**Background**

Technical clubs and teaching workshops show powered machines at fairs and open days. They want a full-body powered exoskeleton that one adult wears, with a helper beside. It must lift a real load, and visitors should see how it works. The club maintains it with hand tools.

**Goals**

- Power both arms and both legs.
- Carry 5 kg on each arm. The suit's own power lifts the load from hanging arms until the forearms are level.
- Rise from a crouch with the knees bent 70 degrees, carrying itself and the load.
- Take six slow steps a minute, for 15 minutes on a charge.
- Unloaded, shoulders and hips move no faster than 60 degrees/s, elbows and knees no faster than 90.
- If the power fails or someone stops the suit, the load and a standing leg stay held. A helper can then lower arms and knees without power within 30 s.

**Constraints**

- Ten a year, at no more than €6,000 each for material, bought parts and outside work.
- On-board supply of 12 V, drawing 310 W at most.
- Suit and parking stand together weigh 61 kg at most.
- The pilot wears ordinary shoes up to 290 mm long, with turned-up toes.
- Empty, the suit parks upright in its own stand, in a bay 1.6 m wide, 1.2 m deep and 2.2 m high. A helper frees it with simple hand tools.
- Used indoors, on dry floors, with visitors close by: the supply and the legs' moving parts need covers.

## Design

## What the joints must lift

I reckon the lift with the load at the tips of the forearm's prongs, 556 mm from the elbow, with the forearm level and the upper arm 24° forward. I take 2.4 kg for a forearm and 4.1 kg for an upper arm.

- Elbow: 49 N × 0.55 m + 6 N m for the forearm = 33 N m.
- Shoulder: 49 N × 0.77 m + 15 N m for the arm = 53 N m.
- Crouch: 63 kg stands above the knees, so each knee carries about 310 N.
- One leg: trunk, arms and load, 51 kg, hang 0.30 m inboard of the standing hip, and the raised leg's 11 kg about 0.5 m: about 200 N m sideways.

## Air muscles against motors and pistons

| Drive | Size for this suit | Verdict |
|---|---|---|
| Motor, reducer and brake at eight joints | about 2.5 kg and €500 each: 20 kg, €4,000 | takes two thirds of the cost aim |
| Air cylinders | an elbow's 1,830 N at 5 bar needs a 68 mm bore | too bulky on an arm |
| Braided air muscles | 14 mm across, 457 N each at full length and 5 bar | chosen |

Cost decides. Latex hose and polyester braid come by the metre, and all 28 muscles share one compressor, receiver and valve set of 5.7 kg. Shut valves also hold a joint, so no brakes are needed. The price is a pull that fades as the muscle shortens.

## Levers that suit a fading pull

**Shoulder.** Four lifters hang between ball seats and work like cylinders between two eyes. At 24° they give 4 × 316 N × 0.049 m = 62 N m, against the 53 needed. Two more muscles run to the back's corner.

**Elbow.** Four muscles pass 19 mm in front of the hinges. Stretched straight from end to end, they would have to shorten to 57% for a right-angle bend, but this braid stops at 63%. Two 12 mm guide tubes keep them close to the joint, and 68% is then enough. With the forearm level they give 4 × 178 N × 0.048 m = 34 N m, only 1 N m more than needed, so the upper arm must be at least about 24° forward. At 34° the lift also works with the receiver down to 4.5 bar. The elbow then gives 4 × 206 N × 0.0444 m = 37 N m against 33. The shoulder's lifters give 4 × 234 N × 0.0555 m = 52 N m and its other two muscles 126 N × 0.103 m = 13 N m, together 65 against 49 N × 0.84 m + 18 N m = 59 N m.

**Knee.** Two 24 mm muscles pull on 40 mm cranks. At 80° they give at most 2 × 1,536 N × 0.0326 m = 100 N m. That holds 310 N up to 0.32 m behind the knee, so the pilot must lean forward to rise.

**Hip.** Two 18 mm muscles swing the leg forward. Nothing straightens the hip; the pilot does that.

Shoulders and hips need three axes. Three hinges in a row would add length and two more links to each. A car suspension ball joint does it in one bought part, with 35° of swing. Waist and ankles follow the pilot between stops.

## A frame that takes a blocked arm

If an arm is blocked, six muscles pull 2,740 N at a mean lever of under 60 mm: at most 165 N m. The back's uprights are channel, 25 mm wide with 20 mm flanges, in 2 mm steel. With a bolt hole in the front flange their section modulus is about 680 mm³, so the stress is about 240 N/mm² in S355. Most limb channels are 1.5 mm thick.

A welded tube frame would also carry this, but it needs a jig for each limb, and a club could not replace one bent member. Bolted channel suits ten a year and hand tools.

## Standing on one leg

The thigh's outer side hangs on two M10 studs. Bare, they would see 200 N m / 107 mm³ = 1,870 N/mm², far beyond class 8.8. So both run through steel tube, 45 × 25 × 2 mm. On aluminium tube, with the studs drawn to 25 N m, they would clamp it with about 25 kN, which keeps the joints closed up to 25,000 N × 2,156 mm³ / 264 mm² = 204 N m. That leaves almost nothing in hand for a hard step. On steel the studs are drawn to 45 N m: 45,000 N × 2,156 mm³ / 264 mm² = 367 N m, for 1.2 kg more. A rounded nose on the thigh's bracket meets a greased apron on the pelvis and passes the sideways moment on.

## Air that stays when the current goes

Fill valves and most vents are closed at rest, so arms and knees keep their air. Only the two hip vents open, and a lifted leg sinks through a throttle. Thumb buttons on both joysticks and a stop button on the box drop a self-holding relay. Two hand valves work without current: one empties the receiver, the other lowers arms and knees.

An orifice of 0.4 to 0.8 mm in each group's feed sets how fast it fills, and an exhaust throttle how fast it empties. The 310 W limit leaves room for a 240 W compressor, eight valves at once (40 W) and a 3 W fan. Two 7 Ah batteries feed them.

## How the pieces are made

| Family | Material | Process |
|---|---|---|
| Channels, brackets, anchors, feet | S355, 1.5 to 8 mm | laser-cut, most bent; powder-coated |
| Pins, bosses, bearing rings | S355 | turned, the plain stop pins sawn; then welded in |
| Valve and compressor plates | aluminium 5052 | laser-cut; one bent |
| Thigh sleeves | S355 tube | sawn, ends faced square; powder-coated, but bare where sleeves, tabs, anchors and brackets are clamped together |
| Muscle fittings; ferrules | aluminium 6061; 5052 | turned; sawn and crimped |
| Elbow and forearm covers with guides | S235 | cut, welded, zinc-plated |
| Cladding | PET, 2 mm | laser-cut, some bent hot; thigh shells vacuum-formed |
| Treads, rims, friction washers | rubber | laser-cut |
| Stand's legs and bar | bought perforated channel | cut to length |

At ten a year, laser and press brake need no dedicated tools. The thigh shell needs a wooden one, and simple formers and drill jigs do for the rest. Where holes must line up across a bend, they are drilled after bending. Aluminium plates and windows in the steel tray save mass.

Ball joints, hinges, 6201 knee bearings, rod ends, valves, compressor, receiver and joysticks are bought.

## Hoses that cross moving joints

Each side of the box has two grommets, one for the arm and one for the leg. Each passes two 6 mm tubes and two 4 mm leads. They hang in slack loops outside the joints. A push-in splitter in each group's line feeds its muscles through 4 mm tube.

## Building and looking after it

The stand comes first, then the back with its air supply, pelvis and harness. The back is hung up, and shoulders, legs and arms follow. Muscles are crimped on the bench and go in whole. Each battery sits behind its own hatch, held by one screw and one nut, under a strap with two bolts. Two nuts and two wing nuts free the suit from the stand.

## Check against the brief

| Target | Verdict |
|---|---|
| Power to arms and legs | met: eight muscle groups |
| 5 kg per arm to level forearms | to be tested; with the upper arm 24° forward, 1 N m to spare at the elbow at 5 bar, but 2 N m short when the receiver has sunk to 4.5; so the pilot must lift with the upper arm 34° forward, which leaves about a tenth in hand at elbow and shoulder even then |
| Rise from a 70° crouch | to be tested; stop at 80°, pilot leans forward; with the ankles at their 20° stops the hips are 0.46 m behind the knees, so the weight must lie 0.14 m ahead of the hips; whether the 25° of lean in hip and waist gives that must be worked out first, or the knee muscles must grow |
| Six steps a minute, 15 minutes | to be tested; estimate 9 steps (30 l/min at 3.2 l a step), 20 minutes |
| Joint speeds | to be tested; estimates 58 and 52°/s at shoulder and hip, 81 and 86°/s at elbow and knee, all at 5 bar and while filling; the speeds while emptying have still to be worked out, and the exhaust throttles chosen to suit |
| Load and standing leg held | to be tested for leaks; missed when one leg stands alone, bent beyond about 15°, where the lines below must catch the suit unless the knee muscles grow |
| Lowered without power in 30 s | to be tested; estimate 20 s |
| 310 W at 12 V | met by the ratings: 283 W plus the relay coil; to be measured at 5 bar |
| 61 kg with stand | missed: about 63 kg for the suit and 8 kg for the stand; I allow 2 kg more for tabs, shoulder stops, yoke and gaiters; I see no cheap way back, so would the buyer take 73 kg? |
| 290 mm shoe | to be tried on; the toe stands over a 10 mm rim |
| Parking bay | met: about 1.45 × 1.05 × 1.95 m |
| Freed with hand tools | met: 10 mm spanners for two M6 nuts, fingers for two wing nuts |
| Covers | missed in part: the box, thighs and shins are clad, but hip muscles, knee joints and ankles stay open; stout gaiters must keep fingers out of all three |
| €6,000 | not costed; served by muscles by the metre, bought car joints and cutting without dedicated tools; a parts list with quotes for ten must be added up before release |
| Visitors see how it works | met at the arms, whose muscles lie open between their end covers; gaiters will hide the hips', and the thigh covers hide the knees' |
| Maintained with hand tools | not shown for new muscles: spanners, and grips for the round ball nuts at shoulders and hips, change them whole, but a hand crimper for the ferrules must be found, or crimped spares supplied |

Weak spots, accepted unless a cure is given:

- Nine steps a minute is well short of a walk.
- One knee alone holds suit and load only to a bend of about 15°. So suit and pilot must walk on short, nearly taut lines from a gantry, let out only to crouch, for the knees reach their stops after 0.2 m. The yoke must be sized for the catch, and the pilot needs a harness with leg loops, as the shoulder straps can't hold a hanging body.
- With the upper arms at their limit, 69° forward, and the forearms level, the payload puts 96 N m on the pilot's trunk. Each shoulder needs a stop at 35°, just above where the elbow lifts best. It must bear the muscles' 65 N m × 5 / 4.5 = 72 N m at full pressure, and its place beside the ball joint has still to be worked out. That still leaves 98 N × 0.84 m = 82 N m, and an ergonomist must say whether a back can bear it, and for how long.
- The loaded thigh still gives sideways, though less than the 3° or so that aluminium sleeves would allow. Its upper horseshoe's outer tab needs regular inspection for cracks, and the long studs need retightening after the first walk. The tab must also be thickened, by a fatigue sum for 200 N m at each step.

The model that follows doesn't have the thicker tab, the lines, the pilot's harness, the yoke sized for the catch, the shoulder stops or the gaiters. All of them hold up its release; the ergonomist must have answered before the lifting test.

design.py (build123d, millimetres) builds the pieces and their assembly, and ends with product, the parts list, where each made piece names the folder of its shop programs. Its other words: bodies: what moves as one, the first standing still; joins: how the copies of a body hold; joints: a tree, each at 0 in the pose drawn; stops: copies that meet at the end of a range; loops: pins that close a linkage; springs: their two ends; cables: drawn only; order: each copy with the way it comes from, and how far; show: about six seconds of the product at work; slings: cloth or cord fast to two bodies; bends: pressed aside as the other moves; carries: the load of its use; yearly: how many are made in a year; spec: the ratings, loads, sizes and flows of such a product; drives: what moves each axis; tools: tool points with their payload. Part 1 of 6:

FILE: design.py
"""Full-body pneumatic exoskeleton of perforated steel channel, hanging in its stand.

The pilot's left is +x. Limbs are laid out for the left side; the right side is their mirror image.
"""

import math
from collections import namedtuple
from itertools import pairwise

from build123d import *


# ---------------------------------------------------------------- stock and fastenings
CHANNEL = (25, 15, 1.5)  # mounting channel: web, flange, thickness
WIDE_CHANNEL = (35, 15, 2)
BAR_CHANNEL = (30, 30, 2)
UPRIGHT_FLANGE, FRAME_GAUGE, FRAME_R = 20, 2, 16  # the back's U is heavier: an upright takes a blocked shoulder's 165 N m at 240 N/mm2
UPRIGHT_LINE, UPRIGHT_MITRE = 11, 24  # its bolt line; the mitre at its foot lets the battery tray pass
STAND_GAUGE = 2  # the stand's legs are of the same channel, heavier
WEB, FLANGE, GAUGE = CHANNEL
FLANGE_LINE = 9.5  # bolt line of a flange, from the web's outer face
PERF_PITCH, PERF_HOLE, PERF_SLOT = 25, 10, (15, 7)
CORNER_R = 12  # notched channel is bent round a former
NOTCH = 3  # mitre at a notch
PET = 2  # cladding
SHEET = 2  # muscle covers
PLATE = 3  # equipment plates, gussets and the shins' horseshoes
THICK = 4  # brackets, knee holders and feet
HEAVY, HEAVY_R = 6, 10  # hip plates and elbow stops; its bend radius
CLEAR = {4: 4.5, 5: 5.5, 6: 6.6, 8: 9, 10: 11, 12: 13}
SCREW_PILOT, SCREW_CLEAR = 3.3, 5.5  # self-tapping screws 4.2
HEXAGON = {4: (7, 2.8, 3.2), 5: (8, 3.5, 4.7), 6: (10, 4, 5.2), 8: (13, 5.3, 6.8), 10: (16, 6.4, 8.4), 12: (18, 7.5, 10.8)}  # ISO 4017, 4032: flats, head, nut
LOCK_NUT = {6: 7, 8: 9.2, 10: 11.4, 12: 14.4}
THIN_NUT = {8: 4, 10: 5, 12: 6}
COARSE = {4: 0.7, 5: 0.8, 6: 1, 8: 1.25, 10: 1.5, 12: 1.75}
BOLT_LENGTHS = (12, 16, 20, 25, 30, 35, 40, 45, 50, 55, 60, 65)
LARGE_WASHER = {6: (18, 6.4, 1.6)}  # ISO 7093
WING_NUT = {5: (10, 8, 6.5, 25, 2)}  # DIN 315: seat, nose, boss height, span, wing
SUNK_HEAD = 2.24  # ISO 10642: head over thread
CLINCH_NUT, CLINCH_HOLE = (11, 4, 0.9), 8.7  # M6: body, its height, shank
SPACER = (10, 1.5)  # tube round an M6 bolt: diameter, wall
TAPE_W, TAPE_T = 20, 1.5  # webbing of harness and feet
BUCKLE_BAR, BUCKLE_PITCH, BUCKLE_LIP, LOOP_REACH = 5, 14, (21, 30), 18  # ladder buckle, from the bar that its loop holds; that bar from the loop's screw
GROMMET = (30, 24, 37)  # hole, bore, outside
MAIN_HOSE, TUBE, BRANCH, LEAD, COIL_LEAD = 12, 6, 4, 4, 3  # air lines and leads, outside
PUSH_IN_WALL, PUSH_IN_DEPTH, HOSE_TAIL = 2.5, 10, (8, 16)  # a tube's socket; the main hose's bore and the length of its tails
EAR_CLIP = {BRANCH: (5, 0.5), MAIN_HOSE: (7, 0.6)}  # band width and thickness

# ---------------------------------------------------------------- air muscles (fittings
MUSCLE_D = {"Arm": 14, "Hip": 18, "Knee": 24}  # over the taut braid
ARM_MUSCLE = MUSCLE_D["Arm"]
HOSE_WALL = 2  # the latex hose inside the braid
BRAID_T, BRAID_ANGLE = 1, 23  # the angle to the axis at the muscle's longest
PRESSURE, MUSCLE_EFFICIENCY = 0.5, 0.8  # N/mm2; the rest stretches the hose and rubs the braid
ARM_HOSE = 220
MUSCLE_KINDS = {  # size, length as it lies, cut length of its braid; a braid is cut for the far end of its joint's range, and its hose stretches so far
    "Arm": ("Arm", ARM_HOSE, ARM_HOSE),
    "Lift": ("Arm", 221, 242),
    "Inner tie": ("Arm", 189, 232),
    "Outer tie": ("Arm", 202, 246),
    "Left hip": ("Hip", 263.5, 280),
    "Right hip": ("Hip", 256, 280),
    "Knee": ("Knee", 244, 295),
    "Inner knee": ("Knee", 178, 228),
}
TIES = ("Inner tie", "Outer tie")
BARB, LOCK_LAND, COLLAR, FERRULE_LIP = 14, 6, 3.5, 1.5  # lengths along a fitting
HOSE_BITE, BRAID_BITE = 0.4, 0.3  # the spigot squeezes the hose by a fifth; on the land behind it the braid is pinched between metal
GROOVE_W, GROOVE_DEPTH, GROOVE_Z = 2, 0.5, (2, 8)  # one in the land, one in the spigot
ARM_NECK, LEG_NECK, NO_NECK = (11.5, 8.2, 2), (14, 12, 5), (0, 0, 0)  # diameter, across its two flats, length; an anchor's slot or a spanner holds it
ARM_TAIL, KNEE_TAIL, PLUG_TAIL = 12, 30, 21  # threaded tails
RUN_OUT = 1.5  # pitches between a tail's thread and its neck
FEED_BARB, FEED_D, FEED_RIDGE, FEED_CONE = 9, 3, 3.7, 3  # for tube 4 x 2.5, with an ear clip behind the ridge
FEED_BORE, FEED_STEP, TAIL_BORE = 1.8, 16, {6: 3.3, 8: 4, 10: 5.7}  # behind the step the bore goes by the thread's size
SWIVELS = {"Lift": (9, 6, 17.5), "Hip": (11, 8, 20.5)}  # these hang by a greased ball nut at each end: its radius, its thread, its centre behind the hose's end
UPPER_SEAT = {"Lift": (15.5, 19), "Hip": (20, 28)}  # hole and countersink
LOWER_SEAT, KEYHOLE_SLOT = {"Lift": 14, "Hip": 18.8}, {"Lift": 8.5, "Hip": 11}
SWIVEL_SWING, NUT_RIM, TAIL_OUT, KEEPER_PLAY = 30, 3, 5, 0.3  # degrees in the upper seat; rim and tail behind the ball's centre; from the plug's tail to its keeper
HIP_ADJUST = 4  # more thread on a hip's nipple, to share the pull evenly
FERRULE_WALL, FERRULE_HOOK = 1.2, 1  # its lip hooks so far behind the collar
FERRULE_TUBE = {"Arm": 17.2, "Hip": 21.3, "Knee": 26.9}  # what it is crimped down from
MUSCLE_RISE = 13.5  # muscle's axis above its anchor plate
COVER_RISE = ARM_MUSCLE / 2 + 3  # cover above the muscle's axis
COMB_SLOT, COMB_EDGE, COMB_RELIEF = CLEAR[8], 9, 17

# ---------------------------------------------------------------- back; z from the underside of the U
BACK_Z = 1107
BACK_W, BACK_H, BACK_DEPTH = 300, 450, 260  # U of 600-300-600 with its legs folded in at the top
HOOP_X = 125  # two hoops of 1 m
YOKE_W, YOKE_LEG, YOKE_FRONT_BOLT = 348, 20, (116, 408)  # an angle that splices the U and takes the hangers
YOKE_BOLT_X, HANGER_X = 25, 160
CROSS_STUD, CROSS_STUD_Z = 350, (120, 285)
EQUIPMENT_Z = {"battery": (FLANGE, 125), "valve": (130, 300), "compressor": (305, 440)}
EQUIPMENT_BOLT_Z = {"battery": (45, 110), "valve": (150, 280), "compressor": (325, 395)}
TRAY_W, TRAY_DEPTH, SHELF_LIP = 264, 240, 28
TRAY_TIE_Y, TRAY_RIB_X, TRAY_RIB = 225, 16, (14, 232, 14)  # its rear corners are bolted to the hoops; a rib's ends and depth
TRAY_GUSSET, GUSSET_TOP = ((88, -11.7), (16, 100)), 66  # two gussets lead the waist stud's load over the tray's root
CROSS_RIB, CROSS_RIB_Z = (124, 18), 64  # half length and depth; it takes their push across to the uprights
WINDOWS = {  # left, right, lower and upper edge on one half of a plate
    "tray": [(68, 116, 50, 180), (26, 54, 112, 190)],
    "valve": [(8, 122, 142, 182), (8, 108, 210, 246)],
    "compressor": [(8, 106, 326, 384)],
}
BATTERY, BATTERY_AT, BATTERY_POST = (65, 151, 94), (92, 115), (22, 58, 7)  # 12 V 7 Ah
BATTERY_STRAP_W, BATTERY_STRAP_FOOT, BATTERY_FUSE = 20, 24, (14, 24, 20)
BLADE = (6.3, 0.8)  # F2 terminal
RUBBER_T, RUBBER_SQUEEZE = 3, 0.7  # rubber sheet for the battery pads and the ankle washers
RECEIVER_D, RECEIVER_H, RECEIVER_Y = 110, 375, 178  # 3 litres
RECEIVER_PORT, COMPRESSOR_PORT = (30, 24), (23, 103)  # reach and height of their hose tails
COMPRESSOR_Y, COMPRESSOR_FEET = 62, (120, 50)
BOX, BOX_AT, BOX_FEET = (44, 84), (83, 170), 50  # pressure switch and fuse box
VALVE_PITCH, FILL_Z, TEE_Z, VENT_Z, VALVE_Y = 30, 196, 228, 260, -1.5
VALVE_PORT, COIL_END, TEE_BRANCH, TEE_LEVELS = 22, 46, 16, (4, -5)  # from the middle of a valve or tee; the lower branch is a return line
VALVE_OF = {"shoulder": 7, "elbow": 6, "knee": 5, "hip": 4}  # a group's place in the row, on its own side
TERMINAL_RAIL, RAIL_BOLT_X = (214, 22, 20), 98
DISTRIBUTOR, DISTRIBUTOR_Z, OUTLET_PITCH = (130, 20, 35), 92, 13
OUTLET_Z = 12  # top face above the gallery
DISTRIBUTOR_BORE, DISTRIBUTOR_TAP, DISTRIBUTOR_BOLTS = 10.5, 14, (52, -16)
PORT_FITTINGS = {  # thread, its length, flats, height, tube
    "Outlet fitting": (5, 4, 10, 20, TUBE),
    "Dump fitting": (12, 10, 17, 12, TUBE),
    "Inlet barb": (12, 10, 17, 6, MAIN_HOSE),
}
FILL_ORIFICE = {"shoulder": 0.75, "elbow": 0.4, "knee": 0.7, "hip": 0.8}  # in a group's outlet fitting; it keeps the unloaded stroke under the rated speed
LET_DOWN_ORIFICE, CHECK_VALVE_L, LET_DOWN_AT = 0.5, 24, (0, 60, 104)  # in each return line's check valve; the splitter that gathers them
MAIN_SWITCH, DUMP_VALVE, LEG_BUTTON = (30, 18, 26), (24, 20, 30), (26, 16, 20)  # cases
PANEL_NUT, BUTTON_STEM, THIGH_BUTTON, SHIN_LEVER = (14, 2.5), (5, 12), 36, (12, 66, 12)  # the lever: diameter, length, lean
SWITCH_HOLE = 12.5
GAUGE_Y, GAUGE_STEM, DUMP_PORT = 100, 14, 22  # the port's depth behind the panel's face
CHARGING_SOCKET, CHARGING_TAGS = (13.8, 14, 6.3, 2.45), (0, -4)  # DC 5.5 x 2.5: flange, length, mouth, pin
SPLITTER_L, SPLITTER_PITCH = 26, 9
VENT_SLOT, VENT_GRID = (70, 5), (90, 14, 2, 5)
FAN, FAN_HOLES, FAN_AT = (80, 25), 71.5, (-65, 385)  # draws the compressor's heat out through the lid
FAN_SLOT, FAN_GRID = (60, 5), (0, 8.5, 1, 9)
FACE_Y = -36.5  # rear side of the harness face
FACE_TOP, FACE_WAIST, FACE_WAIST_Z = 192, 128, 110  # half widths
FACE_NOTCH, FACE_RETURN = (142, 405), 15
FACE_BOLTS = ((121, 340), (121, 228), (121, 108))
PAD_HALF, PAD_Z, PAD_R, PAD_T = 113, (14, 417), (14, 55), 5  # its lower and upper edge, and their corners
STRAP_T, WEBBING_T = 5, 2  # padding as thick as the needle takes
STRAP_ROWS = ((424, 0, 22, 74), (394, 0, 21, 75), (358, 19, 19, 77), (128, 0, 5, 59), (112, 0, 6, 59))  # z, stand-off, inner and outer x
STRAP_R, STRAP_TAPE_W, CROSS_LOOPS = 40, 24, ((104, 24), (208, 22))  # the loops' places down the straight run, and their half widths
STRAP_BOLT, STRAP_CLAMP = (48, 406), (150, 16)  # behind the face, through a strap's top
WEBBING_AT, WEBBING_CLAMP, WEBBING_BOLT_X = (88, 116), (48, 14), 16  # behind the face, in the loop at a webbing's end
CORNER_LOOP = (133, 398)  # the rucksack's two spare buckles
STRAP_END, STRAP_SLOPE = (102, 27), 37  # a strap's lower end
STRAP_BUCKLE, STRAP_SLACK = (66, 10), (300, 20)  # its buckle's loop from there, and its tilt; top and stand-off of the let-out webbing
SWITCH_AT = {"stop": (205, 225), "main": (140, 225), "dump": (150, 170), "let-down": (115, 170), "charge": (200, 385)}  # y, z on the right side
PORT_AT = {"arm": (85, 415), "leg": (75, 160)}  # y, z of the hose ports
DOOR_TOP, STAY_X, STAY_Z, HATCH_TOP = 325, 168, 350, 136

# ---------------------------------------------------------------- car ball joint, at shoulders and hips
BALL_D, BALL_NECK, BALL_CUP = 25, 12, 36
BALL_FLANGE, BALL_BASE, BALL_SEAT, BALL_END = 30, 38, 40, 68  # from the ball's centre
TAPER_Z, TAPER_D, TAPER = 25, 16, 1 / 8  # the stud's 1:8 taper, from its large end
TAPER_BOSS = (26, 13)  # welded on where a stud is seated
BALL_HOLES, BALL_MOUTH, BALL_SWING = 60, 5.5, 35  # the stud's neck meets the housing's mouth at this angle

# ---------------------------------------------------------------- shoulder
SHOULDER_X, SHOULDER_Z, SHOULDER_STUD = 270, 395, 500
BRACKET_X, SHOULDER_SLEEVE, SHOULDER_WEB_T = 204, (18, 3.5), 8
SHOULDER_LIFT = 45
SHOULDER_SPREAD = (-4.6, 26)  # in until the elbow meets the hip, out until the stud meets its housing
SHOULDER_TWIST = (-43, 17.6)  # out until a lifter's nipple meets its seat, in until the stud meets its housing
MUSCLE_TOP, MUSCLE_SLOPE = (-28, 460), 55  # the plane of the muscles' lower ends; v runs up its slope from this point
LIFT_TOP, LIFT_TOP_PITCH, LIFT_LOW_X, LIFT_LOW_PITCH = (266, -7, 466), 21, 256, 25  # four muscles fan out from their upper balls; filled, their bellies touch
SEAT_SLOPE, SEAT_HALF, SEAT_FOOT = 41, 45, (28, -16)  # their bracket faces the middle of their swing; its half width, and the end of its foot
ROOF_SLOPE, ROOF_RISE, ROOF_FLANGE = 28, 24, 32  # the top plate above the balls, and the bracket's flange under it
TOP_COVER, TOP_BOLTS = (-58, 46, -44, 16), ((-38, -22), (38, -22))
TIE_LOW_X, TIE_PITCH, TIE_END, TIE_YAW = 187, 22, (162, -36, 20), 35  # two slack muscles curve from the arm into the back's corner
TIE_LEADS, TIE_R, TIE_BRACKET = (34, 24), 60, (-68, -36)
ARM_COVER = ((168, -272), (300, -272), (300, -205), (205, -205), (168, -232))
ARM_BOLT_X, ARM_BOLT_V, ARM_SPAN = (196, 236, 276), -256, (-241, -276)
KEEPER_BAR = (25, 2, 124)  # square tube between bracket and cover, behind the plugs

# ---------------------------------------------------------------- arm; from the shoulder ball, x along its stud
ARM_TWIST, ARM_SPREAD, ARM_PITCH = 17, 5, 24
ELBOW = (-21, -45, -443)
CUFF_Z, CUFF_LEGS, CUFF_RISE, CUFF_SPLAY = (66, 96), (48, 125), 13, 15  # z above the elbow axis; outer and inner leg; the inner one runs square to the bar, and opens
PATCH_T = 8  # bears the six muscles' full pull on a blocked arm
BAR_X = BALL_SEAT + PATCH_T
CUFF_W = 2 * (BAR_X - ELBOW[0] - THICK)
BAR_LEAN, BAR_TOP, BAR_LENGTH, BAR_PATCH = 13, 15, 390, 250
BRACE_TOP, BRACE_LEAN, BRACE_LENGTH = (8, -168), -7, 226
BRACKET_BOLT_Z, STAY_TIP_Z, STAY_FOLD = (-186, -216), -300, 254
CLADDING_STANDOFF, CLADDING_SPINE, CLADDING_BOLT_Z = 11, 12, -352  # a shell, bolted along its crown
CLADDING_ARCS = {-1: ((200, 16), (80, 34)), 1: ((200, 20),)}  # radii and angles, to the front and to the rear
ARM_CLADDING = ((-90, -388), (-30, -388, 40), (92, -356, 10), (92, -330, 40), (44, -112, 14), (8, -112, 14), (-20, -190, 40), (-26, -240, 40), (-48, -318, 8), (-90, -318))
HINGE_T, HINGE_PIN = 3, 5
ELBOW_HINGE_W, ELBOW_HINGE_X, ELBOW_HINGE_HOLES = 40, 27, (11, 22)
ELBOW_MUSCLE_X, ELBOW_HOSE_TOP = (-45, -18.5, 18.5, 45), 116
ELBOW_COVER = (132, 52, 123)  # width, lower and upper edge
ELBOW_WRAP, ELBOW_WINDOW = (40, 104), (-30, 30, 33, 53)
GUIDE_D, GUIDE_WALL, GUIDE_LENGTH, GUIDE_INSET = 12, 1, 110, 2.5
GUIDE_GAP = 26  # above the anchor; at the full bend an elbow's muscles swell to 26
ELBOW_STOP, ELBOW_STOP_ROOT = (26, 52), (68, 92, 82)  # its face, along the forearm's strut; its upper end's edges and height
RAIL_W, RAIL_END = 140, -363
FORE_COVER = ((70, -62), (70, -136), (52, -136), (36, -108))  # half of its outline
FORE_BOLT_Z = (-74, -88)
FORE_WINDOW = (-27, 27, -84, -36)  # lightens the anchor
PRONG_W, PRONG_TIP, PRONG_BASE = 107, -224, 229  # 450-100-450 between the bend lines
PRONG_CROSS, PRONG_ANGLE = -349, 26  # leaves a throat of 105 mm for the forearm
TIE_SPAN, TIE_BOLT_Z, STRUT_Z = (163, 262), (175, 200), 250
STRUT_ROOT = -42
PANEL, PANEL_T, PANEL_BOLT_Z = (104, -18, 222), 4, (75, 150)
PANEL_BACK = (30, 40, 56, 6)  # its upper end turns up behind the notched plate: angle, radius, length, taper
JOYSTICK_Z, JOYSTICK_FLANGE, JOYSTICK_HOLES, JOYSTICK_BODY, JOYSTICK_H = 22, 60, 46, 36, 104
TRIGGER = (8, 13, 66, 86)  # width, reach and ends; under the forefinger, held while that side's leg swings

# ---------------------------------------------------------------- pelvis; from its middle
PELVIS_Z, PELVIS_GAP = 1044, 50
WAIST_Z, WAIST_HOLE_X, WAIST_UPPER_HOLES = 1094, 16, (44, 64)  # hinge axis crosswise
WAIST_HINGE_W, WAIST_HINGE_T, WAIST_PIN = 60, 5, 10  # bears the upper half when the suit stands on one leg
WAIST_RANGE, WAIST_STUD_Y, WAIST_NUT_Z = 20, 90, (-6, -55.1)  # a forked tongue between two nuts limits it
WAIST_STOP_W, WAIST_STOP_T, WAIST_STOP_R = 50, 8, 12
PELVIS_MIDDLE, PELVIS_WING, PELVIS_STUD_X, WING_SPAN, WING_ANGLE = 100, 200, 36, 170, 20
CARRIER, CARRIER_OUT, CARRIER_LOCK = (100, 50, 50, 3), 63, 24  # box section; its outer face and second bolt from the clamp stud
SLEEVE, CARRIER_SLEEVE = (18, 2.5), (16, 2.5)  # they take the preload of studs and bolts across the hollows
HIP_Z, HIP_RANGE = -5, (-10, 55)  # the ball's height; the thigh's swing from plumb, back and forward
HIP_TOP, HIP_TOP_PITCH, SHELF_LEAN, SHELF_W = (8, -58, 56), 30, 22, 54  # the hip muscles' upper balls from the hip's, and the shelf that seats them
HIP_APRON, HIP_NOSE = 57, 31  # radii: the thigh's nose meets the hip plate's greased apron when the leg leans in, so that one leg carries the suit
HIP_PLATE_EDGE = ((33, -26, 20), (20, 28, 4), (-20, 28, 4))  # from the apron up behind the boss and over it
HIP_IN = {1: 10.2, -1: 7.4}
BELT_H, BELT_R, BELT_WRAP, BELT_END, BELT_STANDOFF = 84, 300, 39, 10, 12.5  # the wrap: its arc to each side

# ---------------------------------------------------------------- leg; from the middle of the knee axis
LEG_POSE = {1: (21, 5, 4, 2, -1), -1: (0, 4, 9, 6.5, 4)}  # toe out, spread, swing, knee, ankle
THIGH, SHIN, LEG_W = 587, 382, 180
HIP_OFFSET, HIP_DROP = 4, 43  # studs outboard of the ball; the bracket's foot below it
HIP_BRACKET_T, HIP_BRACKET_R, HIP_BRACKET_DIP = 8, 12, (17, 12)  # half width and depth of the dip between its two ears
STUD_Y = 15  # the two studs of a side, from its middle; the knee axis crosses the front one
LONG_STUD, THIGH_STUD, SHIN_STUD, STUD_END = 500, 245, 270, 16
THIGH_LOW, THIGH_TOP, HIP_ANCHOR_Z = 84, 290, 340
THIGH_SLEEVE = (25, 45, 2)  # flat steel tube round the two long studs, which are drawn to 45 N m: width, depth, wall
THIGH_HALF, THIGH_FLARE = 86, 5  # the thigh's cage widens upward by this angle a side, and leans so that its outer side is upright
ANCHOR_T, HIP_MUSCLE_X, HIP_MUSCLE_Y, KNEE_MUSCLE_Y = 8, 17, -67, -45
KEEPER_W, KEEPER_GAP = 14, 11  # a strip under the hip muscles' plugs
SIDE = {"thigh": 22.5, "shin": 19}  # half the room inside a side cover
SHOE = {"thigh": (5, 40, 13), "shin": (PLATE, 24, 12)}  # thickness, radius, tab beyond the studs; the thigh's lead the inner side's load round the leg
SHOE_H = {"thigh": (22, 37, 25), "shin": (25, 25, 25)}  # at the front end, the first bend and the back
SHOE_CORNER, SHOE_SLOT, TAB = 40, 8, 27
THIGH_DEPTH, SHIN_DEPTH = (98, 106), (77.5, 60)  # horseshoes: lower, upper
SHELL_EDGE = 72  # the thigh shell is trimmed on this plane
SHELL_SECTIONS = ((78, 12, 48), (94, 10, 48), (106, 10, 48), (122, 13, 49), (152, 24, 49), (190, 14, 53), (226, 22, 54), (252, 17, 56), (268, 14, 56), (278, 13, 56))  # height, half width of its flat spine, radius of its wings
SHIN_TOP, SHIN_SPAN, SHIN_LEAN, SHIN_CORNER = 58, 240, 5, 22
CALF_DROP, CALF_HALF = 22, (34, 48)  # the calf panel reaches below the lower horseshoe; its half widths
HOLDER_X, CHEEK_T = 13, 5  # knee and ankle holders stand this far beside the studs; the lower knee holder takes the stop pin
BEARING, KNEE_RING, KNEE_DISC = (12, 32, 10), (40, 13, 27), 27  # 6201
BEARING_X, BEARING_SEAT = -20, BEARING[1] - 0.025  # N7
CIRCLIP, CIRCLIP_GROOVE, RING_MOUTH = (1.2, 3.2, 5.4, 6.6), (33.7, 1.3), 4  # DIN 472 32 x 1.2: thickness, width, lugs, gap
LEVER_R, LEVER_ANGLE = 40, 45  # knee muscle's pin
STOP_R, STOP_D, KNEE_RANGE = 34, 12, 80
ROD_END_ENGAGED, BUSH_BORE = 14, 6.2
THIGH_COVER, THIGH_COVER_TOP = (44, -72, 42), {"Outer": 322, "Inner": 304}  # bottom, front, rear
SHIN_COVER = ((10, -64, 16), (-300, -48, 6))  # at its top and bottom: z along the studs, its front, half the width of that
SHIN_COVER_REAR = (23, 46)  # at the upper and the lower horseshoe
COVER_BOLT_Y, SHIN_COVER_BOLTS = {"thigh": (30, 0), "shin": (0,)}, ((-32, -75), (0, -270))  # through the horseshoes; two more through a shin's cover alone
ANKLE_H, ANKLE_RANGE, ANKLE_STOP_R, ANKLE_STOP_D, ANKLE_BUSH = 48, 20, 22, 8, 12
ANKLE_GAP = RUBBER_T - RUBBER_SQUEEZE
FRICTION_D, FRICTION_BORE, BUSH_FLANGE = 20, 11.6, 2  # a rubber washer between lug and bar keeps the foot from drooping
HEEL, TOE, SOLE_HALF, SOLE_T = 46, -228, 55, 4  # for a 290 mm shoe, whose raised toe stands over the rim
HEEL_H, HEEL_CORNER_H, GUSSET_TIP = 37, 23, -106  # the heel plate, its corners, and the front end of the side gussets
HEEL_SLIT, ANKLE_HOLE = (16, 5, 58), 6.4  # the slit's height above the sole, its width and its length
RIM, RIM_H, TREAD_T, TREAD_INSET = 6, 10, 8, 2
SOLE_HOLE, SOLE_PITCH = 4.5, 18
FOOT_STRAP_Y, BUCKLE_H = (-122, -158), 21  # buckles on the outer side
STRAP_NOTCH = 2  # each strap passes under the sole plate, bedded in the tread, so that nothing stands on it
INSTEP, BUCKLE_LEAN = 57, 5
TIED_TAILS = (((3, 20), (-20, 34)), ((3, 18), (-16, 30)))  # from their buckles' lips; let out, the straps close over an instep of 100 mm
OPEN_STRAPS, OPEN_HUMP = ((-282, -150), (-280, 25)), 23  # the left foot's ends, and their rise over the rim

# ---------------------------------------------------------------- stand
STAND_X, STAND_TURN, STAND_H, BAR_TILT = 10, 8, 1930, 1.7  # at the band's bolt; the two trestles are set at different splays, so that the bar is not level
HEAD_X, FOOT_X = {1: 400, -1: -350}, {1: (689, 396), -1: (-747, -630)}  # the bar's outer slots; front and rear feet
STAND_LEGS, SHOE_LENGTH, SHOE_OVER = (1996, 1935), 120, 36  # front and rear; a shoe stands so far over its leg
FIRST_SLOT, SLOT_PITCH, LEG_SET, FLOOR_TIE_AT = 14, 2 * PERF_PITCH, (-9, 8), 16  # the set: a leg's top from the bar's outer slot, and below the head's ridge
HEAD_TOP, HEAD_WING, HEAD_CHEEK, HEAD_BAR_BOLTS = 66, 88, (48, 22), {-2: 6, -PERF_PITCH: 8}
HEAD_INNER, HEAD_REAR, HEAD_OUTER = {1: -54, -1: -37}, -26, (20, 9, 9, 18)  # edges: of the front wing and the top; of the rear hem; of front hem, two ridges and rear hem
HEAD_HOLES = ((9, 12), (9, 36))  # spare ones, from the front wing's inner corner
CARRIAGE_BOLT, FLANGE_NUT = (16, 3.5, 6.4, 4, 20), (11.8, 1, 5)  # DIN 603 M6: head, its height, square, its depth, length; DIN 6923 M5: flange, its thickness, height
BAND_W, BAND_T, BAND_PITCH, BAND_HOLES = 17, 1, 20, (8, 3.5, 4.8)  # large holes, and pairs of small ones so far beside the middle
BAND_FLAT, BAND_LEAD, BAND_TAIL, HOOK_Z = 9, 14, (10, 36), 1640  # half a seat under a nut; straight before the twist; its loose end
HANGER_D, HANGER_STUD, ROD_D, ROD_THREAD, ROD_R = 6, 100, 5, 22, 12
TIE_GRIPS = {  # what each tie rod's two ends pass through
    **{f"floor tie {hand}": (STAND_GAUGE, WIDE_CHANNEL[2]) for hand in ("left", "right")},
    **{f"stay {hand}": (PLATE, STAND_GAUGE) for hand in ("left", "right")},
    "cross tie": 2 * (STAND_GAUGE,),
}


# ================================================================ features
X, Y, Z = Vector(1, 0, 0), Vector(0, 1, 0), Vector(0, 0, 1)
BOTH = (1, -1)
HAND = {1: "left", -1: "right"}
UP = (Align.CENTER, Align.CENTER, Align.MIN)
DOWN = (Align.CENTER, Align.CENTER, Align.MAX)


def sin(degrees):
    return math.sin(math.radians(degrees))


def cos(degrees):
    return math.cos(math.radians(degrees))


def tan(degrees):
    return math.tan(math.radians(degrees))


def spot(at, out, across=None):
    """A place on a face, with z pointing out of it."""
    return (Plane(Vector(at), z_dir=out) if across is None else Plane(Vector(at), across, out)).location


def point(frame, x=0, y=0, z=0):
    return (frame * Pos(x, y, z)).position


def heading(frame, way=Z):
    return point(frame, *way) - frame.position


def sided(at, side):
    """A place on the left (1) as it is, or its mirror image on the right (-1)."""
    p, x, z = at.position, heading(at, X), heading(at)
    return at if side > 0 else spot((-p.X, p.Y, p.Z), (-z.X, z.Y, z.Z), (x.X, -x.Y, -x.Z))


def both_sides(half):
    """A whole outline from its +x half."""
    return [*half, *((-p[0], *p[1:]) for p in reversed(half))]


def box_outline(x0, x1, y0, y1, r=0):
    return [(x0, y0, r), (x1, y0, r), (x1, y1, r), (x0, y1, r)]


def outline(plane, corners):
    """A sketch through corners (x, y) or (x, y, radius)."""
    with BuildSketch(plane) as shape:
        Polygon(*(c[:2] for c in corners), align=None)
        for x, y, r in (c for c in corners if c[2:] and c[2]):
            fillet(shape.vertices().sort_by_distance((x, y, 0))[0], r)
    return shape.sketch


def wall(plane, corners, t, mode=Mode.ADD):
    """A flat of sheet, from the plane up."""
    extrude(outline(plane, corners), t, dir=plane.z_dir, mode=mode)


def turn(profile, plane=Plane.XY, mode=Mode.ADD):
    """Revolves (radius, z) corners about the plane's normal."""
    revolve(outline(Plane(plane.origin, plane.x_dir, -plane.y_dir), profile), Axis(plane.origin, plane.z_dir), mode=mode)


def drill(d, spots, depth=5):
    with Locations(*spots):
        Cylinder(d / 2, 2 * depth, mode=Mode.SUBTRACT)


def flat_at(plane, p):
    local = plane.to_local_coords(Vector(p))
    return local.X, local.Y


def setback(angle, t, r):
    """From the sharp corner of a sheet's underside to the start of its bend."""
    return (r + t if angle > 0 else r) * tan(abs(angle) / 2)


def bend(plane, a, b, angle, t, r=None):
    """A bend to the left of the edge a to b, upward if positive. Gives the flange's plane: origin amid its root, y outward."""
    r = r or t
    a, b = (plane.from_local_coords(p[:2]) for p in (a, b))
    edge = Plane((a + b) / 2, b - a, plane.z_dir)
    pivot = edge.origin + edge.z_dir * (t + r if angle > 0 else -r)
    about = edge.x_dir * math.copysign(1, angle)
    half = (b - a).length / 2
    revolve(outline(Plane(edge.origin, edge.x_dir, -edge.y_dir), box_outline(-half, half, 0, t)), Axis(pivot, about), abs(angle))
    swing = Axis((0, 0, 0), about)
    return Plane(pivot + (edge.origin - pivot).rotate(swing, abs(angle)), edge.x_dir, edge.z_dir.rotate(swing, abs(angle)))


def flange(plane, a, b, angle, length, t, corner=0, mitres=(0, 0), r=None):
    """A bend and the flat beyond it."""
    leg, half = bend(plane, a, b, angle, t, r), math.dist(a[:2], b[:2]) / 2
    wall(leg, [(-half, 0), (half, 0), (half - mitres[1], length, corner), (mitres[0] - half, length, corner)], t)
    return leg


def facets(lines):
    """The planes between the fold lines of a strip."""
    return [Plane((p + q) / 2, q - p, (q - p).cross(s - p)) for (p, q), (s, _) in pairwise(lines)]


def strip(lines, t, r=None):
    """A strip folded along lines, each two points of its underside. r: one radius, or one for each fold. Gives each flat's plane and length."""
    radii = [t, *r, t] if isinstance(r, list) else [r or t] * len(lines)
    lines = [(Vector(p), Vector(q)) for p, q in lines]
    planes = facets(lines)
    angles = [0, *(math.degrees(math.atan2(a.z_dir.cross(b.z_dir).dot(b.x_dir), a.z_dir.dot(b.z_dir))) for a, b in pairwise(planes)), 0]
    flats = []
    for k, plane in enumerate(planes):
        back = plane.z_dir.cross(lines[k + 1][1] - lines[k + 1][0]).normalized() * setback(angles[k + 1], t, radii[k + 1])
        ahead = plane.y_dir * setback(angles[k], t, radii[k])
        plane = Plane(plane.origin + ahead, plane.x_dir, plane.z_dir)
        start, end = [flat_at(plane, p + ahead) for p in lines[k]], [flat_at(plane, p - back) for p in lines[k + 1]]
        wall(plane, [*start, *end[::-1]], t)
        if angles[k + 1]:
            bend(plane, *end, angles[k + 1], t, radii[k + 1])
        flats.append((plane, (end[0][1] + end[1][1]) / 2))
    return flats


def across(path, width):
    """Parallel fold lines through the points of a path."""
    return [(Vector(p) - width / 2, Vector(p) + width / 2) for p in path]


def channel(plane, length, size=CHANNEL):
    """Channel along the plane's y, its web on the plane and its flanges up."""
    web, height, t = size
    with BuildSketch(Plane(plane.origin, plane.x_dir, -plane.y_dir)) as section:
        with Locations((0, height)):
            RectangleRounded(web, 2 * height, 2 * t)
            RectangleRounded(web - 2 * t, 2 * (height - t), t, mode=Mode.SUBTRACT)
            Rectangle(web, height, align=(Align.CENTER, Align.MIN), mode=Mode.SUBTRACT)
    extrude(section.sketch, length, dir=plane.y_dir)


def perforate(plane, length, bolts=(), t=GAUGE, start=0):
    """Round holes and slots in turn along the plane's y, left out beside bolts."""
    count = int((length - start) // PERF_PITCH)
    places = [(k % 2, (start + length) / 2 + (k - (count - 1) / 2) * PERF_PITCH) for k in range(count)]
    taken = [plane.to_local_coords(b.position) for b in bolts]
    places = [(slot, y) for slot, y in places if all((p - Vector(0, y, 0)).length > 17 for p in taken)]
    with BuildSketch(plane) as holes:
        if rounds := [(0, y) for slot, y in places if not slot]:
            with Locations(*rounds):
                Circle(PERF_HOLE / 2)
        if slots := [(0, y) for slot, y in places if slot]:
            with Locations(*slots):
                SlotOverall(*PERF_SLOT, rotation=90)
    if places:
        extrude(holes.sketch, t, dir=plane.z_dir, mode=Mode.SUBTRACT)


def notched_channel(path, width_way, bolts=(), bare_ends=0, t=GAUGE, r=CORNER_R, deeper=None):
    """One length of channel, its flanges notched and its web bent at each corner of the path. deeper: {straight: (flange, its two mitres)}."""
    half = WEB / 2 - 2 * t
    flats = strip(across(path, width_way * 2 * half), t, r)
    for k, (plane, length) in enumerate(flats):
        height, *mitres = (deeper or {}).get(k, (FLANGE, NOTCH, NOTCH))
        y0, m0 = (bare_ends, 0) if k == 0 else (0, mitres[0])
        y1, m1 = (length - bare_ends, 0) if k == len(flats) - 1 else (length, mitres[1])
        flange(plane, (-half, y0), (-half, y1), 90, height - 2 * t, t, mitres=(m0, m1))
        flange(plane, (half, y1), (half, y0), 90, height - 2 * t, t, mitres=(m1, m0))
        perforate(plane, length, bolts, t)


def comb(plane, ends, offsets, t, under_hoses=False, rise=MUSCLE_RISE, relief=0, seats=(), bored=True):
    """The slotted lip of an anchor. ends: the middle of the hoses' ends on the plate, its y along the hoses. relief: cuts one end of its root back. seats: keyholes for ball nuts."""
    way = -1 if under_hoses else 1
    edge, half = (t - COLLAR if under_hoses else -COLLAR - 2 * t), COMB_EDGE - min(offsets)
    a, b, c, d = (tuple(point(ends, way * x, y))[:2] for x, y in ((-half, edge), (half, edge), (half - relief, edge - way * 14), (-half, edge - way * 14)))
    wall(plane, [a, b, c, d], t)
    lip = flange(plane, a, b, 90, rise + COVER_RISE - t, t, corner=1)
    with BuildSketch(lip) as slots:
        with Locations(*((x, rise - t + COVER_RISE) for x in offsets)):
            RectangleRounded(COMB_SLOT, 2 * COVER_RISE + ARM_NECK[0], 2)
    extrude(slots.sketch, t, dir=lip.z_dir, mode=Mode.SUBTRACT)
    if seats:
        keyholes("Lift", lip, [(x, rise - t) for x in seats], t, bored)


def ball_rise(kind, hole):
    """From the edge that a ball nut lies on to the ball's centre."""
    return math.sqrt(SWIVELS[kind][0] ** 2 - hole ** 2 / 4)


def seat_face(kind):
    """From the face of a countersunk seat to the ball's centre."""
    hole, sink = UPPER_SEAT[kind]
    return ball_rise(kind, hole) - (sink - hole) / 2


def ball_seats(kind, spots, t):
    hole, sink = UPPER_SEAT[kind]
    for at in spots:
        turn([(0, 0), (sink / 2, 0), (hole / 2, (hole - sink) / 2), (hole / 2, -t), (0, -t)], Plane(at), Mode.SUBTRACT)


def keyholes(kind, plane, places, t, bored=True):
    """Seats for ball nuts, open along the plane's y for the plug's tail."""
    d = LOWER_SEAT[kind]
    with BuildSketch(plane) as holes, Locations(*places):
        Circle((d if bored else KEYHOLE_SLOT[kind]) / 2)
        Rectangle(KEYHOLE_SLOT[kind], d, align=(Align.CENTER, Align.MIN))
    extrude(holes.sketch, t, dir=plane.z_dir, mode=Mode.SUBTRACT)


def row(count, pitch):
    return [(k - (count - 1) / 2) * pitch for k in range(count)]


def meet(p, way, plane):
    """Where a line meets a plane."""
    return p + way * ((plane.origin - p).dot(plane.z_dir) / way.dot(plane.z_dir))


def flat_piece(plane, corners, t, holes):
    """A plain cut plate. holes: {diameter: [(x, y), ...]}."""
    with BuildPart() as piece:
        wall(plane, corners, t)
        for d, places in holes.items():
            drill(d, [plane.location * Pos(*p) for p in places], t)
    return piece.part


def tube_piece(d, wall_t, length):
    with BuildPart() as piece:
        Cylinder(d / 2, length, align=UP)
        if wall_t:
            Hole(d / 2 - wall_t)
    return piece.part


def turned_piece(profile):
    with BuildPart() as piece:
        turn(profile)
    return piece.part


def rod_piece(path, d):
    """Round rod, bent at the corners of its path."""
    with BuildPart() as piece:
        with BuildLine() as line:
            FilletPolyline(*path, radius=ROD_R)
        with BuildSketch(Plane(path[0], z_dir=path[1] - path[0])):
            Circle(d / 2)
        sweep(path=line.wire())
    return piece.part


def other_hand(part):
    with BuildPart() as piece:
        add(part)
        mirror(about=Plane.YZ, mode=Mode.REPLACE)
    return piece.part


# ================================================================ standard parts
def hexagon(flats, height, plane=Plane.XY):
    with BuildSketch(plane) as shape:
        RegularPolygon(flats / 2, 6, major_radius=False)
    extrude(shape.sketch, height)


def chamfered_hexagon(flats, height):
    hexagon(flats, height)
    edge = 0.08 * flats
    turn([(0, 0), (flats * 0.49, 0), (flats * 0.6, edge), (flats * 0.6, height - edge), (flats * 0.49, height), (0, height)], mode=Mode.INTERSECT)


def shank(d, length):
    return [(0, -length), (0.4 * d, -length), (d / 2, 0.1 * d - length), (d / 2, 0)]


def make_bolt(d, length):
    with BuildPart() as bolt:
        chamfered_hexagon(*HEXAGON[d][:2])
        turn([*shank(d, length), (0, 0)])
    return bolt.part


def make_nut(d, thin=False, lock=False):
    flats, _, height = HEXAGON[d]
    with BuildPart() as nut:
        chamfered_hexagon(flats, THIN_NUT[d] if thin else height)
        if lock:
            turn([(0, height), (0.47 * flats, height), (0.4 * flats, LOCK_NUT[d]), (0, LOCK_NUT[d])])
        Hole(d / 2)
    return nut.part


def make_pan_screw(d, length):
    return turned_piece([*shank(d, length), (0.95 * d, 0), (0.95 * d, 0.75 * d, 0.45 * d), (0, 0.75 * d)])


def make_countersunk_screw(d, length):
    return turned_piece([*shank(d, length)[:-1], (d / 2, (1 - SUNK_HEAD) * d / 2), (SUNK_HEAD * d / 2, 0), (0, 0)])


def make_cladding_screw():
    return turned_piece([(0, -9.5), (0.4, -9.5), (2.1, -6.1), (2.1, 0), (4, 0), (4, 3.4, 1.8), (0, 3.4)])


def make_washer(d, bore, t):
    return tube_piece(d, (d - bore) / 2, t)


def make_wing_nut(d):
    seat, nose, height, span, t = WING_NUT[d]
    with BuildPart() as nut:
        turn([(0, 0), (seat / 2, 0), (nose / 2, height), (0, height)])
        wing = [(nose / 2, 0.3 * height), (span / 2, 1.3 * height, t), (span / 2, 2 * height, t), (0.3 * span, 2 * height, t), (nose / 2 - 1, height - 1)]
        wall(Plane.XZ.offset(-t / 2), both_sides(wing), t)
        Hole(d / 2)
    return nut.part


def make_clinch_nut():
    body, height, shank_length = CLINCH_NUT
    return turned_piece([(3, -shank_length), (CLINCH_HOLE / 2, -shank_length), (CLINCH_HOLE / 2, 0), (body / 2, 0), (body / 2, height), (3, height)])


def make_ear_clip(d):
    """As it is pinched on its tube."""
    width, t = EAR_CLIP[d]
    with BuildPart() as clip:
        Cylinder(d / 2 + t, width, align=UP)
        wall(Plane.XY, box_outline(-0.3 * width, 0.3 * width, 0, d / 2 + width / 2, t), width)
        Hole(d / 2)
    return clip.part


def make_stud(d, length):
    return turned_piece([*shank(d, length), (0, 0)])


def make_spacer(length):
    return tube_piece(*SPACER, length)


def make_grommet(hole, bore, outside, panel):
    lip = [(bore / 2, 2.2), (outside / 2, 2.2, 1.5), (outside / 2, 0), (hole / 2, 0)]
    return turned_piece([*lip, *((r, -panel - z, *edge) for r, z, *edge in reversed(lip))])


def make_ball_joint_housing():
    cup = BALL_CUP / 2
    with BuildPart() as housing:
        Sphere(cup)
        Cylinder(cup, BALL_FLANGE, align=DOWN)
        split(bisect_by=Plane.XY.offset(BALL_MOUTH), keep=Keep.BOTTOM)
        with BuildSketch(Plane.XY.offset(-BALL_BASE)):
            SlotCenterToCenter(BALL_HOLES, 24, rotation=90)
            Circle(cup + 2)
        extrude(amount=BALL_BASE - BALL_FLANGE)
        Sphere(BALL_D / 2 + 0.05, mode=Mode.SUBTRACT)
        drill(CLEAR[10], [Pos(0, k * BALL_HOLES / 2, -BALL_BASE) for k in BOTH], 10)
    return housing.part


def on_taper(z):
    return (TAPER_D - (z - TAPER_Z) * TAPER) / 2, z


def make_ball_stud():
    end = BALL_SEAT - 1
    with BuildPart() as stud:
        Sphere(BALL_D / 2)
        turn([(0, 0), (BALL_NECK / 2, 0), (BALL_NECK / 2, 16), on_taper(TAPER_Z), on_taper(end), (6, end), (6, BALL_END - 1), (5, BALL_END), (0, BALL_END)])
    return stud.part


def taper_boss_profile():
    r, mouth = TAPER_BOSS[0] / 2, BALL_SEAT - TAPER_BOSS[1]
    return [on_taper(mouth), (r - 1, mouth), (r, mouth + 1), (r, BALL_SEAT), on_taper(BALL_SEAT)]


def make_taper_boss():
    return turned_piece(taper_boss_profile())


def make_ball_joint_boot():
    with BuildPart() as boot:
        turn([(BALL_NECK / 2, 10), (18, 10), (18, 20, 6), (11, 22), (11, TAPER_Z, 1.5), on_taper(TAPER_Z), (BALL_NECK / 2, 16)])
        Sphere(BALL_CUP / 2 + 0.2, mode=Mode.SUBTRACT)
    return boot.part


def hinge_leaf(width, holes, pinned, t=HINGE_T, pin=HINGE_PIN):
    """One leaf of a heavy hinge about x: the upper one carries the pin in two knuckles, the lower one turns between them."""
    way, knuckle = 1 if pinned else -1, 2 * pin
    with BuildPart() as leaf:
        wall(Plane.XZ.offset(-t / 2), both_sides([(width / 2, 0), (width / 2, way * (max(z for _, z in holes) + 9), 3)]), t)
        Cylinder(knuckle / 2, width, rotation=(0, 90, 0))
        with Locations(*([(0, 0, 0)] if pinned else [(k * width / 2, 0, 0) for k in BOTH])):
            Box(width / 2 + 0.2, knuckle + 1, knuckle + 1, mode=Mode.SUBTRACT)
        Cylinder(pin / 2 + (0 if pinned else 0.05), width, rotation=(0, 90, 0), mode=Mode.ADD if pinned else Mode.SUBTRACT)
        drill(CLEAR[6], [spot((k * x, 0, way * z), Y) for x, z in holes for k in BOTH])
    return leaf.part


def make_circlip():
    t, width, lug, gap = CIRCLIP
    r = CIRCLIP_GROOVE[0] / 2
    eyes = [(k * (gap + lug) / 2, lug / 2 + 1.2 - r) for k in BOTH]
    with BuildPart() as ring:
        with BuildSketch():
            Circle(r)
            with Locations((0, -0.2 * width)):
                Circle(r - 0.8 * width, mode=Mode.SUBTRACT)
            Rectangle(gap + lug, r, align=(Align.CENTER, Align.MAX), mode=Mode.SUBTRACT)
            with Locations(*eyes):
                Circle(lug / 2)
                Circle(1.25, mode=Mode.SUBTRACT)
            Circle(r, mode=Mode.INTERSECT)
        extrude(amount=t)
    return ring.part


def make_ladder_buckle():
    r, half, (lip, end) = BUCKLE_BAR / 2, TAPE_W / 2 + 0.5, BUCKLE_LIP
    with BuildPart() as buckle:
        wall(Plane.XY.offset(-r), box_outline(-half - 3, half + 3, -r - 1, end, 2), BUCKLE_BAR)
        wall(Plane.XY.offset(-r), box_outline(-half, half, -BUCKLE_BAR, lip), BUCKLE_BAR, Mode.SUBTRACT)
        with Locations((0, 0), (0, BUCKLE_PITCH)):
            Cylinder(r - 0.05, 2 * half, rotation=(0, 90, 0))
    return buckle.part


def through_buckle(at, *tail):
    """The fold lines of webbing that comes in under a buckle's lip, goes round its middle bar, and leaves under the lip again."""
    r, out = BUCKLE_BAR / 2 + TAPE_T, BUCKLE_LIP[1] + 2
    path = [(BUCKLE_PITCH - r, BUCKLE_ENTRY), (BUCKLE_PITCH - r, r), (BUCKLE_PITCH + r, r), (BUCKLE_PITCH + r, TAPE_T - r), (out, TAPE_T - r), *((out + y, z) for y, z in tail)]
    return across([point(at, 0, *p) for p in path], heading(at, -X) * TAPE_W)


BUCKLE_ENTRY = -BUCKLE_BAR / 2 - 2 * TAPE_T - 0.1
IN_LOOP = Pos(0, LOOP_REACH, TAPE_T + BUCKLE_BAR / 2)


def make_buckle_loop(screwed):
    """Webbing, doubled round a buckle's end bar."""
    r, top = BUCKLE_BAR / 2 + TAPE_T, 2 * TAPE_T + 0.03
    path = [(-8, 0), (LOOP_REACH + r, 0), (LOOP_REACH + r, 2 * r), (LOOP_REACH - r, 2 * r), (10.5, top), (-8, top)]
    with BuildPart() as loop:
        strip(across([(0, *p) for p in path], X * TAPE_W), TAPE_T)
        if screwed:
            drill(CLEAR[4], [Pos()])
    return loop.part


# ================================================================ air muscles
def make_muscle_hose(kind):
    """The latex bladder, which seals on the two spigots."""
    size, length, _ = MUSCLE_KINDS[kind]
    return tube_piece(MUSCLE_D[size] - 2 * BRAID_T, HOSE_WALL, length - 2 * LOCK_LAND)

def make_muscle_braid(kind):
    """It carries the pull. On the straight knee it lies shortened and swollen."""
    size, length, cut = MUSCLE_KINDS[kind]
    r, left = MUSCLE_D[size] / 2 - BRAID_T, (length - 2 * BARB) / (cut - 2 * BARB)
    swollen = r * math.sqrt(1 - (left * cos(BRAID_ANGLE)) ** 2) / sin(BRAID_ANGLE)
    end = [(r, 0), (r, BARB + 1), (swollen, BARB + 3 * r)] if size == "Knee" else [(r, 0)]
    bore = end + [(x, length - z) for x, z in reversed(end)]
    return turned_piece(bore + [(x + BRAID_T, z) for x, z in reversed(bore)])


def make_muscle_sleeve(kind):
    size, length, _ = MUSCLE_KINDS[kind]
    r = MUSCLE_D[size] / 2
    end = [(r, 0), (r - BRAID_T, 0), (r - BRAID_T, LOCK_LAND), (r - BRAID_T - HOSE_WALL, LOCK_LAND)]
    return turned_piece(end + [(x, length - z) for x, z in reversed(end)])


def make_ferrule(size):
    """As crimped: its lip is closed behind the fitting's collar, and a bead presses the braid into the land's groove."""
    r, z = MUSCLE_D[size] / 2, GROOVE_Z[0]
    bore = [(r, FERRULE_LIP - COLLAR), (r, z), (r - BRAID_BITE, z + GROOVE_W / 2), (r, z + GROOVE_W), (r, BARB)]
    return turned_piece([(r, -COLLAR), (r - FERRULE_HOOK, -COLLAR), (r - FERRULE_HOOK, FERRULE_LIP - COLLAR), *bore, *((x + FERRULE_WALL, z) for x, z in reversed(bore))])


def spigot_radii(d):
    """Of the land for the braid, and of the spigot for the hose."""
    return d / 2 - BRAID_T + BRAID_BITE, d / 2 - BRAID_T - HOSE_WALL + HOSE_BITE


def spigot_profile(d, grooved=True):
    land, rib = spigot_radii(d)
    lock, seal = ([(r, z + GROOVE_W), (r - GROOVE_DEPTH, z + GROOVE_W), (r - GROOVE_DEPTH, z), (r, z)] * grooved for r, z in zip((land, rib), GROOVE_Z))
    return [(rib - 1, BARB), (rib, BARB - 2.5), *seal, (rib, LOCK_LAND), (land - 0.6, LOCK_LAND), (land, LOCK_LAND - 0.6), *lock, (land, 0), (d / 2, 0)]


def tail_profile(d, neck, thread_d, tail, fed):
    root, step = -COLLAR - neck[2], d / 2 - FERRULE_HOOK
    end, lead = root - tail, 1 if thread_d > 6 else 0.5
    ridge = end - FEED_BARB + FEED_CONE
    barb = [(FEED_D / 2, end), (FEED_D / 2, ridge), (FEED_RIDGE / 2, ridge), (FEED_BORE / 2 + 0.3, end - FEED_BARB)]
    collar = [(d / 2, FERRULE_LIP - COLLAR), (step, FERRULE_LIP - COLLAR), (step, -COLLAR)]
    flats = [(neck[0] / 2, -COLLAR), (neck[0] / 2, root)] * (neck != NO_NECK)
    return [*collar, *flats, (thread_d / 2, root), (thread_d / 2, end + lead), (thread_d / 2 - lead, end), *barb * fed]


def fitting_profile(d, neck, thread_d, tail, fed):
    """A muscle's end fitting from its hose end back: spigot, land, collar, neck, threaded tail, and on a nipple the feed barb and stepped bore."""
    outside = spigot_profile(d) + tail_profile(d, neck, thread_d, tail, fed)
    end, fine, wide = outside[-1][1], FEED_BORE / 2, TAIL_BORE[thread_d] / 2
    bore = [(fine, end), (fine, end + FEED_STEP - (wide - fine) / tan(59)), (wide, end + FEED_STEP), (wide, BARB)]
    return outside + (bore if fed else [(0, end), (0, BARB)])


def fitted_as(kind):
    return kind if kind in SWIVELS else MUSCLE_KINDS[kind][0]


def swivel_tail(kind, more=0):
    _, thread_d, pivot = SWIVELS[kind]
    return NO_NECK, thread_d, pivot - COLLAR + TAIL_OUT + more


FITTINGS = {
    "Arm muscle nipple": (ARM_MUSCLE, ARM_NECK, 8, ARM_TAIL, True),
    "Arm muscle plug": (ARM_MUSCLE, ARM_NECK, 8, ARM_TAIL, False),
    "Lift muscle nipple": (ARM_MUSCLE, *swivel_tail("Lift"), True),
    "Lift muscle plug": (ARM_MUSCLE, *swivel_tail("Lift"), False),
    "Hip muscle nipple": (MUSCLE_D["Hip"], *swivel_tail("Hip", HIP_ADJUST), True),
    "Hip muscle plug": (MUSCLE_D["Hip"], *swivel_tail("Hip"), False),
    "Knee muscle nipple": (MUSCLE_D["Knee"], LEG_NECK, 10, KNEE_TAIL, True),
    "Knee muscle plug": (MUSCLE_D["Knee"], LEG_NECK, 8, PLUG_TAIL, False),
}


def make_muscle_fitting(kind):
    d, flats, length = FITTINGS[kind][1]
    with BuildPart() as fitting:
        turn(fitting_profile(*FITTINGS[kind]))
        if flats:
            with Locations(*((k * (flats + d) / 2, 0, -COLLAR) for k in BOTH)):
                Box(d, d, length, align=DOWN, mode=Mode.SUBTRACT)
    return fitting.part


def make_ball_nut(kind):
    """Its dome faces the muscle. It is set by hand, with thread lock"""
    r, thread_d, _ = SWIVELS[kind]
    with BuildPart() as nut:
        with BuildSketch(Plane.XZ):
            Circle(r)
            with Locations((thread_d / 2, -NUT_RIM)):
                Rectangle(r, NUT_RIM + ball_rise(kind, thread_d + 2), align=Align.MIN, mode=Mode.INTERSECT)
        revolve(axis=Axis.Z)
    return nut.part


# ================================================================ rod end and stop button, as their data sheets give them
ROD_END_FEMALE_D = 8  # bore in the ball (H7)
ROD_END_FEMALE_TH = 8  # thread
ROD_END_FEMALE_B = 12  # ball width
ROD_END_FEMALE_C = 9  # eye width
ROD_END_FEMALE_HEAD = 22  # eye diameter
ROD_END_FEMALE_BALL = 15.88  # ball diameter
ROD_END_FEMALE_H = 36  # ball's centre to the end of the shank
ROD_END_FEMALE_TL = 16  # thread length
ROD_END_FEMALE_NECK = 12.5  # shank diameter
ROD_END_FEMALE_AF = 14  # hexagon across flats
ROD_END_FEMALE_HEX = 5  # hexagon length


def make_rod_end_female_body():
    with BuildPart() as body:
        with Locations(Location((0, 0, 0), (90, 0, 0))):
            Cylinder(ROD_END_FEMALE_HEAD / 2, ROD_END_FEMALE_C)
        fillet(body.edges().filter_by(GeomType.CIRCLE), ROD_END_FEMALE_C * 0.15)
        with Locations((0, 0, -ROD_END_FEMALE_H)):
            Cylinder(ROD_END_FEMALE_NECK / 2, ROD_END_FEMALE_H - ROD_END_FEMALE_BALL / 4 - ROD_END_FEMALE_HEAD / 4, align=(Align.CENTER, Align.CENTER, Align.MIN))
        with BuildSketch(Plane.XY.offset(-ROD_END_FEMALE_H)):
            RegularPolygon(ROD_END_FEMALE_AF / 2, 6, major_radius=False)
        extrude(amount=ROD_END_FEMALE_HEX)
        with Locations((0, 0, -ROD_END_FEMALE_H)):
            Cylinder(ROD_END_FEMALE_TH / 2, ROD_END_FEMALE_TL, align=(Align.CENTER, Align.CENTER, Align.MIN), mode=Mode.SUBTRACT)  # tapped
        with Locations(Location((0, ROD_END_FEMALE_C / 2, 0), (90, 0, 0)), Location((0, -ROD_END_FEMALE_C / 2, 0), (90, 0, 0))):
            Cylinder(ROD_END_FEMALE_BALL * 0.35 + ROD_END_FEMALE_HEAD * 0.15, ROD_END_FEMALE_C * 0.1, mode=Mode.SUBTRACT)  # the race lies a little below the eye's faces
        Sphere(ROD_END_FEMALE_BALL / 2 + 0.03, mode=Mode.SUBTRACT)
    return body.part


def make_rod_end_female_ball():
    with BuildPart() as ball:
        Sphere(ROD_END_FEMALE_BALL / 2)
        Box(ROD_END_FEMALE_BALL, ROD_END_FEMALE_B, ROD_END_FEMALE_BALL, mode=Mode.INTERSECT)
        with Locations(Location((0, 0, 0), (90, 0, 0))):
            Cylinder(ROD_END_FEMALE_D / 2, ROD_END_FEMALE_B, mode=Mode.SUBTRACT)
    return ball.part


EMERGENCY_STOP_D = 22  # threaded body in the hole
EMERGENCY_STOP_COLLAR = 29.5  # collar diameter
EMERGENCY_STOP_COLLAR_H = 11  # collar height
EMERGENCY_STOP_HEAD = 40  # mushroom head diameter
EMERGENCY_STOP_HEAD_H = 19  # head height
EMERGENCY_STOP_RISE = 39  # head's top above the panel, without a key
EMERGENCY_STOP_TRAVEL = 5  # travel to the latch
EMERGENCY_STOP_KEY_D = 0  # lock barrel in the head, 0 for twist release
EMERGENCY_STOP_PANEL = 2  # panel thickness that it is drawn for
EMERGENCY_STOP_MAX_PANEL = 5  # thickest panel
EMERGENCY_STOP_NUT = 29  # fixing ring diameter
EMERGENCY_STOP_NUT_H = 6  # fixing ring height
EMERGENCY_STOP_DEEP = 47  # depth behind the panel's front, without solder tabs
EMERGENCY_STOP_BLOCK_W = 10  # width of one contact block
EMERGENCY_STOP_BLOCK_L = 38  # length of the contact blocks
EMERGENCY_STOP_BLOCKS = 2  # contact blocks side by side
EMERGENCY_STOP_SCREW = 5.5  # head of a terminal screw, turned from behind (0: solder tabs)
EMERGENCY_STOP_TERM_W = 0  # solder tab's width (0: screw terminals)
EMERGENCY_STOP_TERM_T = 0  # solder tab's thickness
EMERGENCY_STOP_TERM_L = 0  # solder tab's length


def make_emergency_stop_body():
    with BuildPart() as body:
        Cylinder(EMERGENCY_STOP_COLLAR / 2, EMERGENCY_STOP_COLLAR_H, align=(Align.CENTER, Align.CENTER, Align.MIN))
        fillet(body.edges().group_by(Axis.Z)[-1], 1.2)
        Cylinder(EMERGENCY_STOP_D / 2, EMERGENCY_STOP_MAX_PANEL + EMERGENCY_STOP_NUT_H + 2, rotation=(180, 0, 0), align=(Align.CENTER, Align.CENTER, Align.MIN))
        with Locations((0, 0, EMERGENCY_STOP_COLLAR_H)):
            Cylinder(0.41 * EMERGENCY_STOP_D + 0.15, 2 * EMERGENCY_STOP_TRAVEL + 2, mode=Mode.SUBTRACT)  # the head's stem slides here
    return body.part
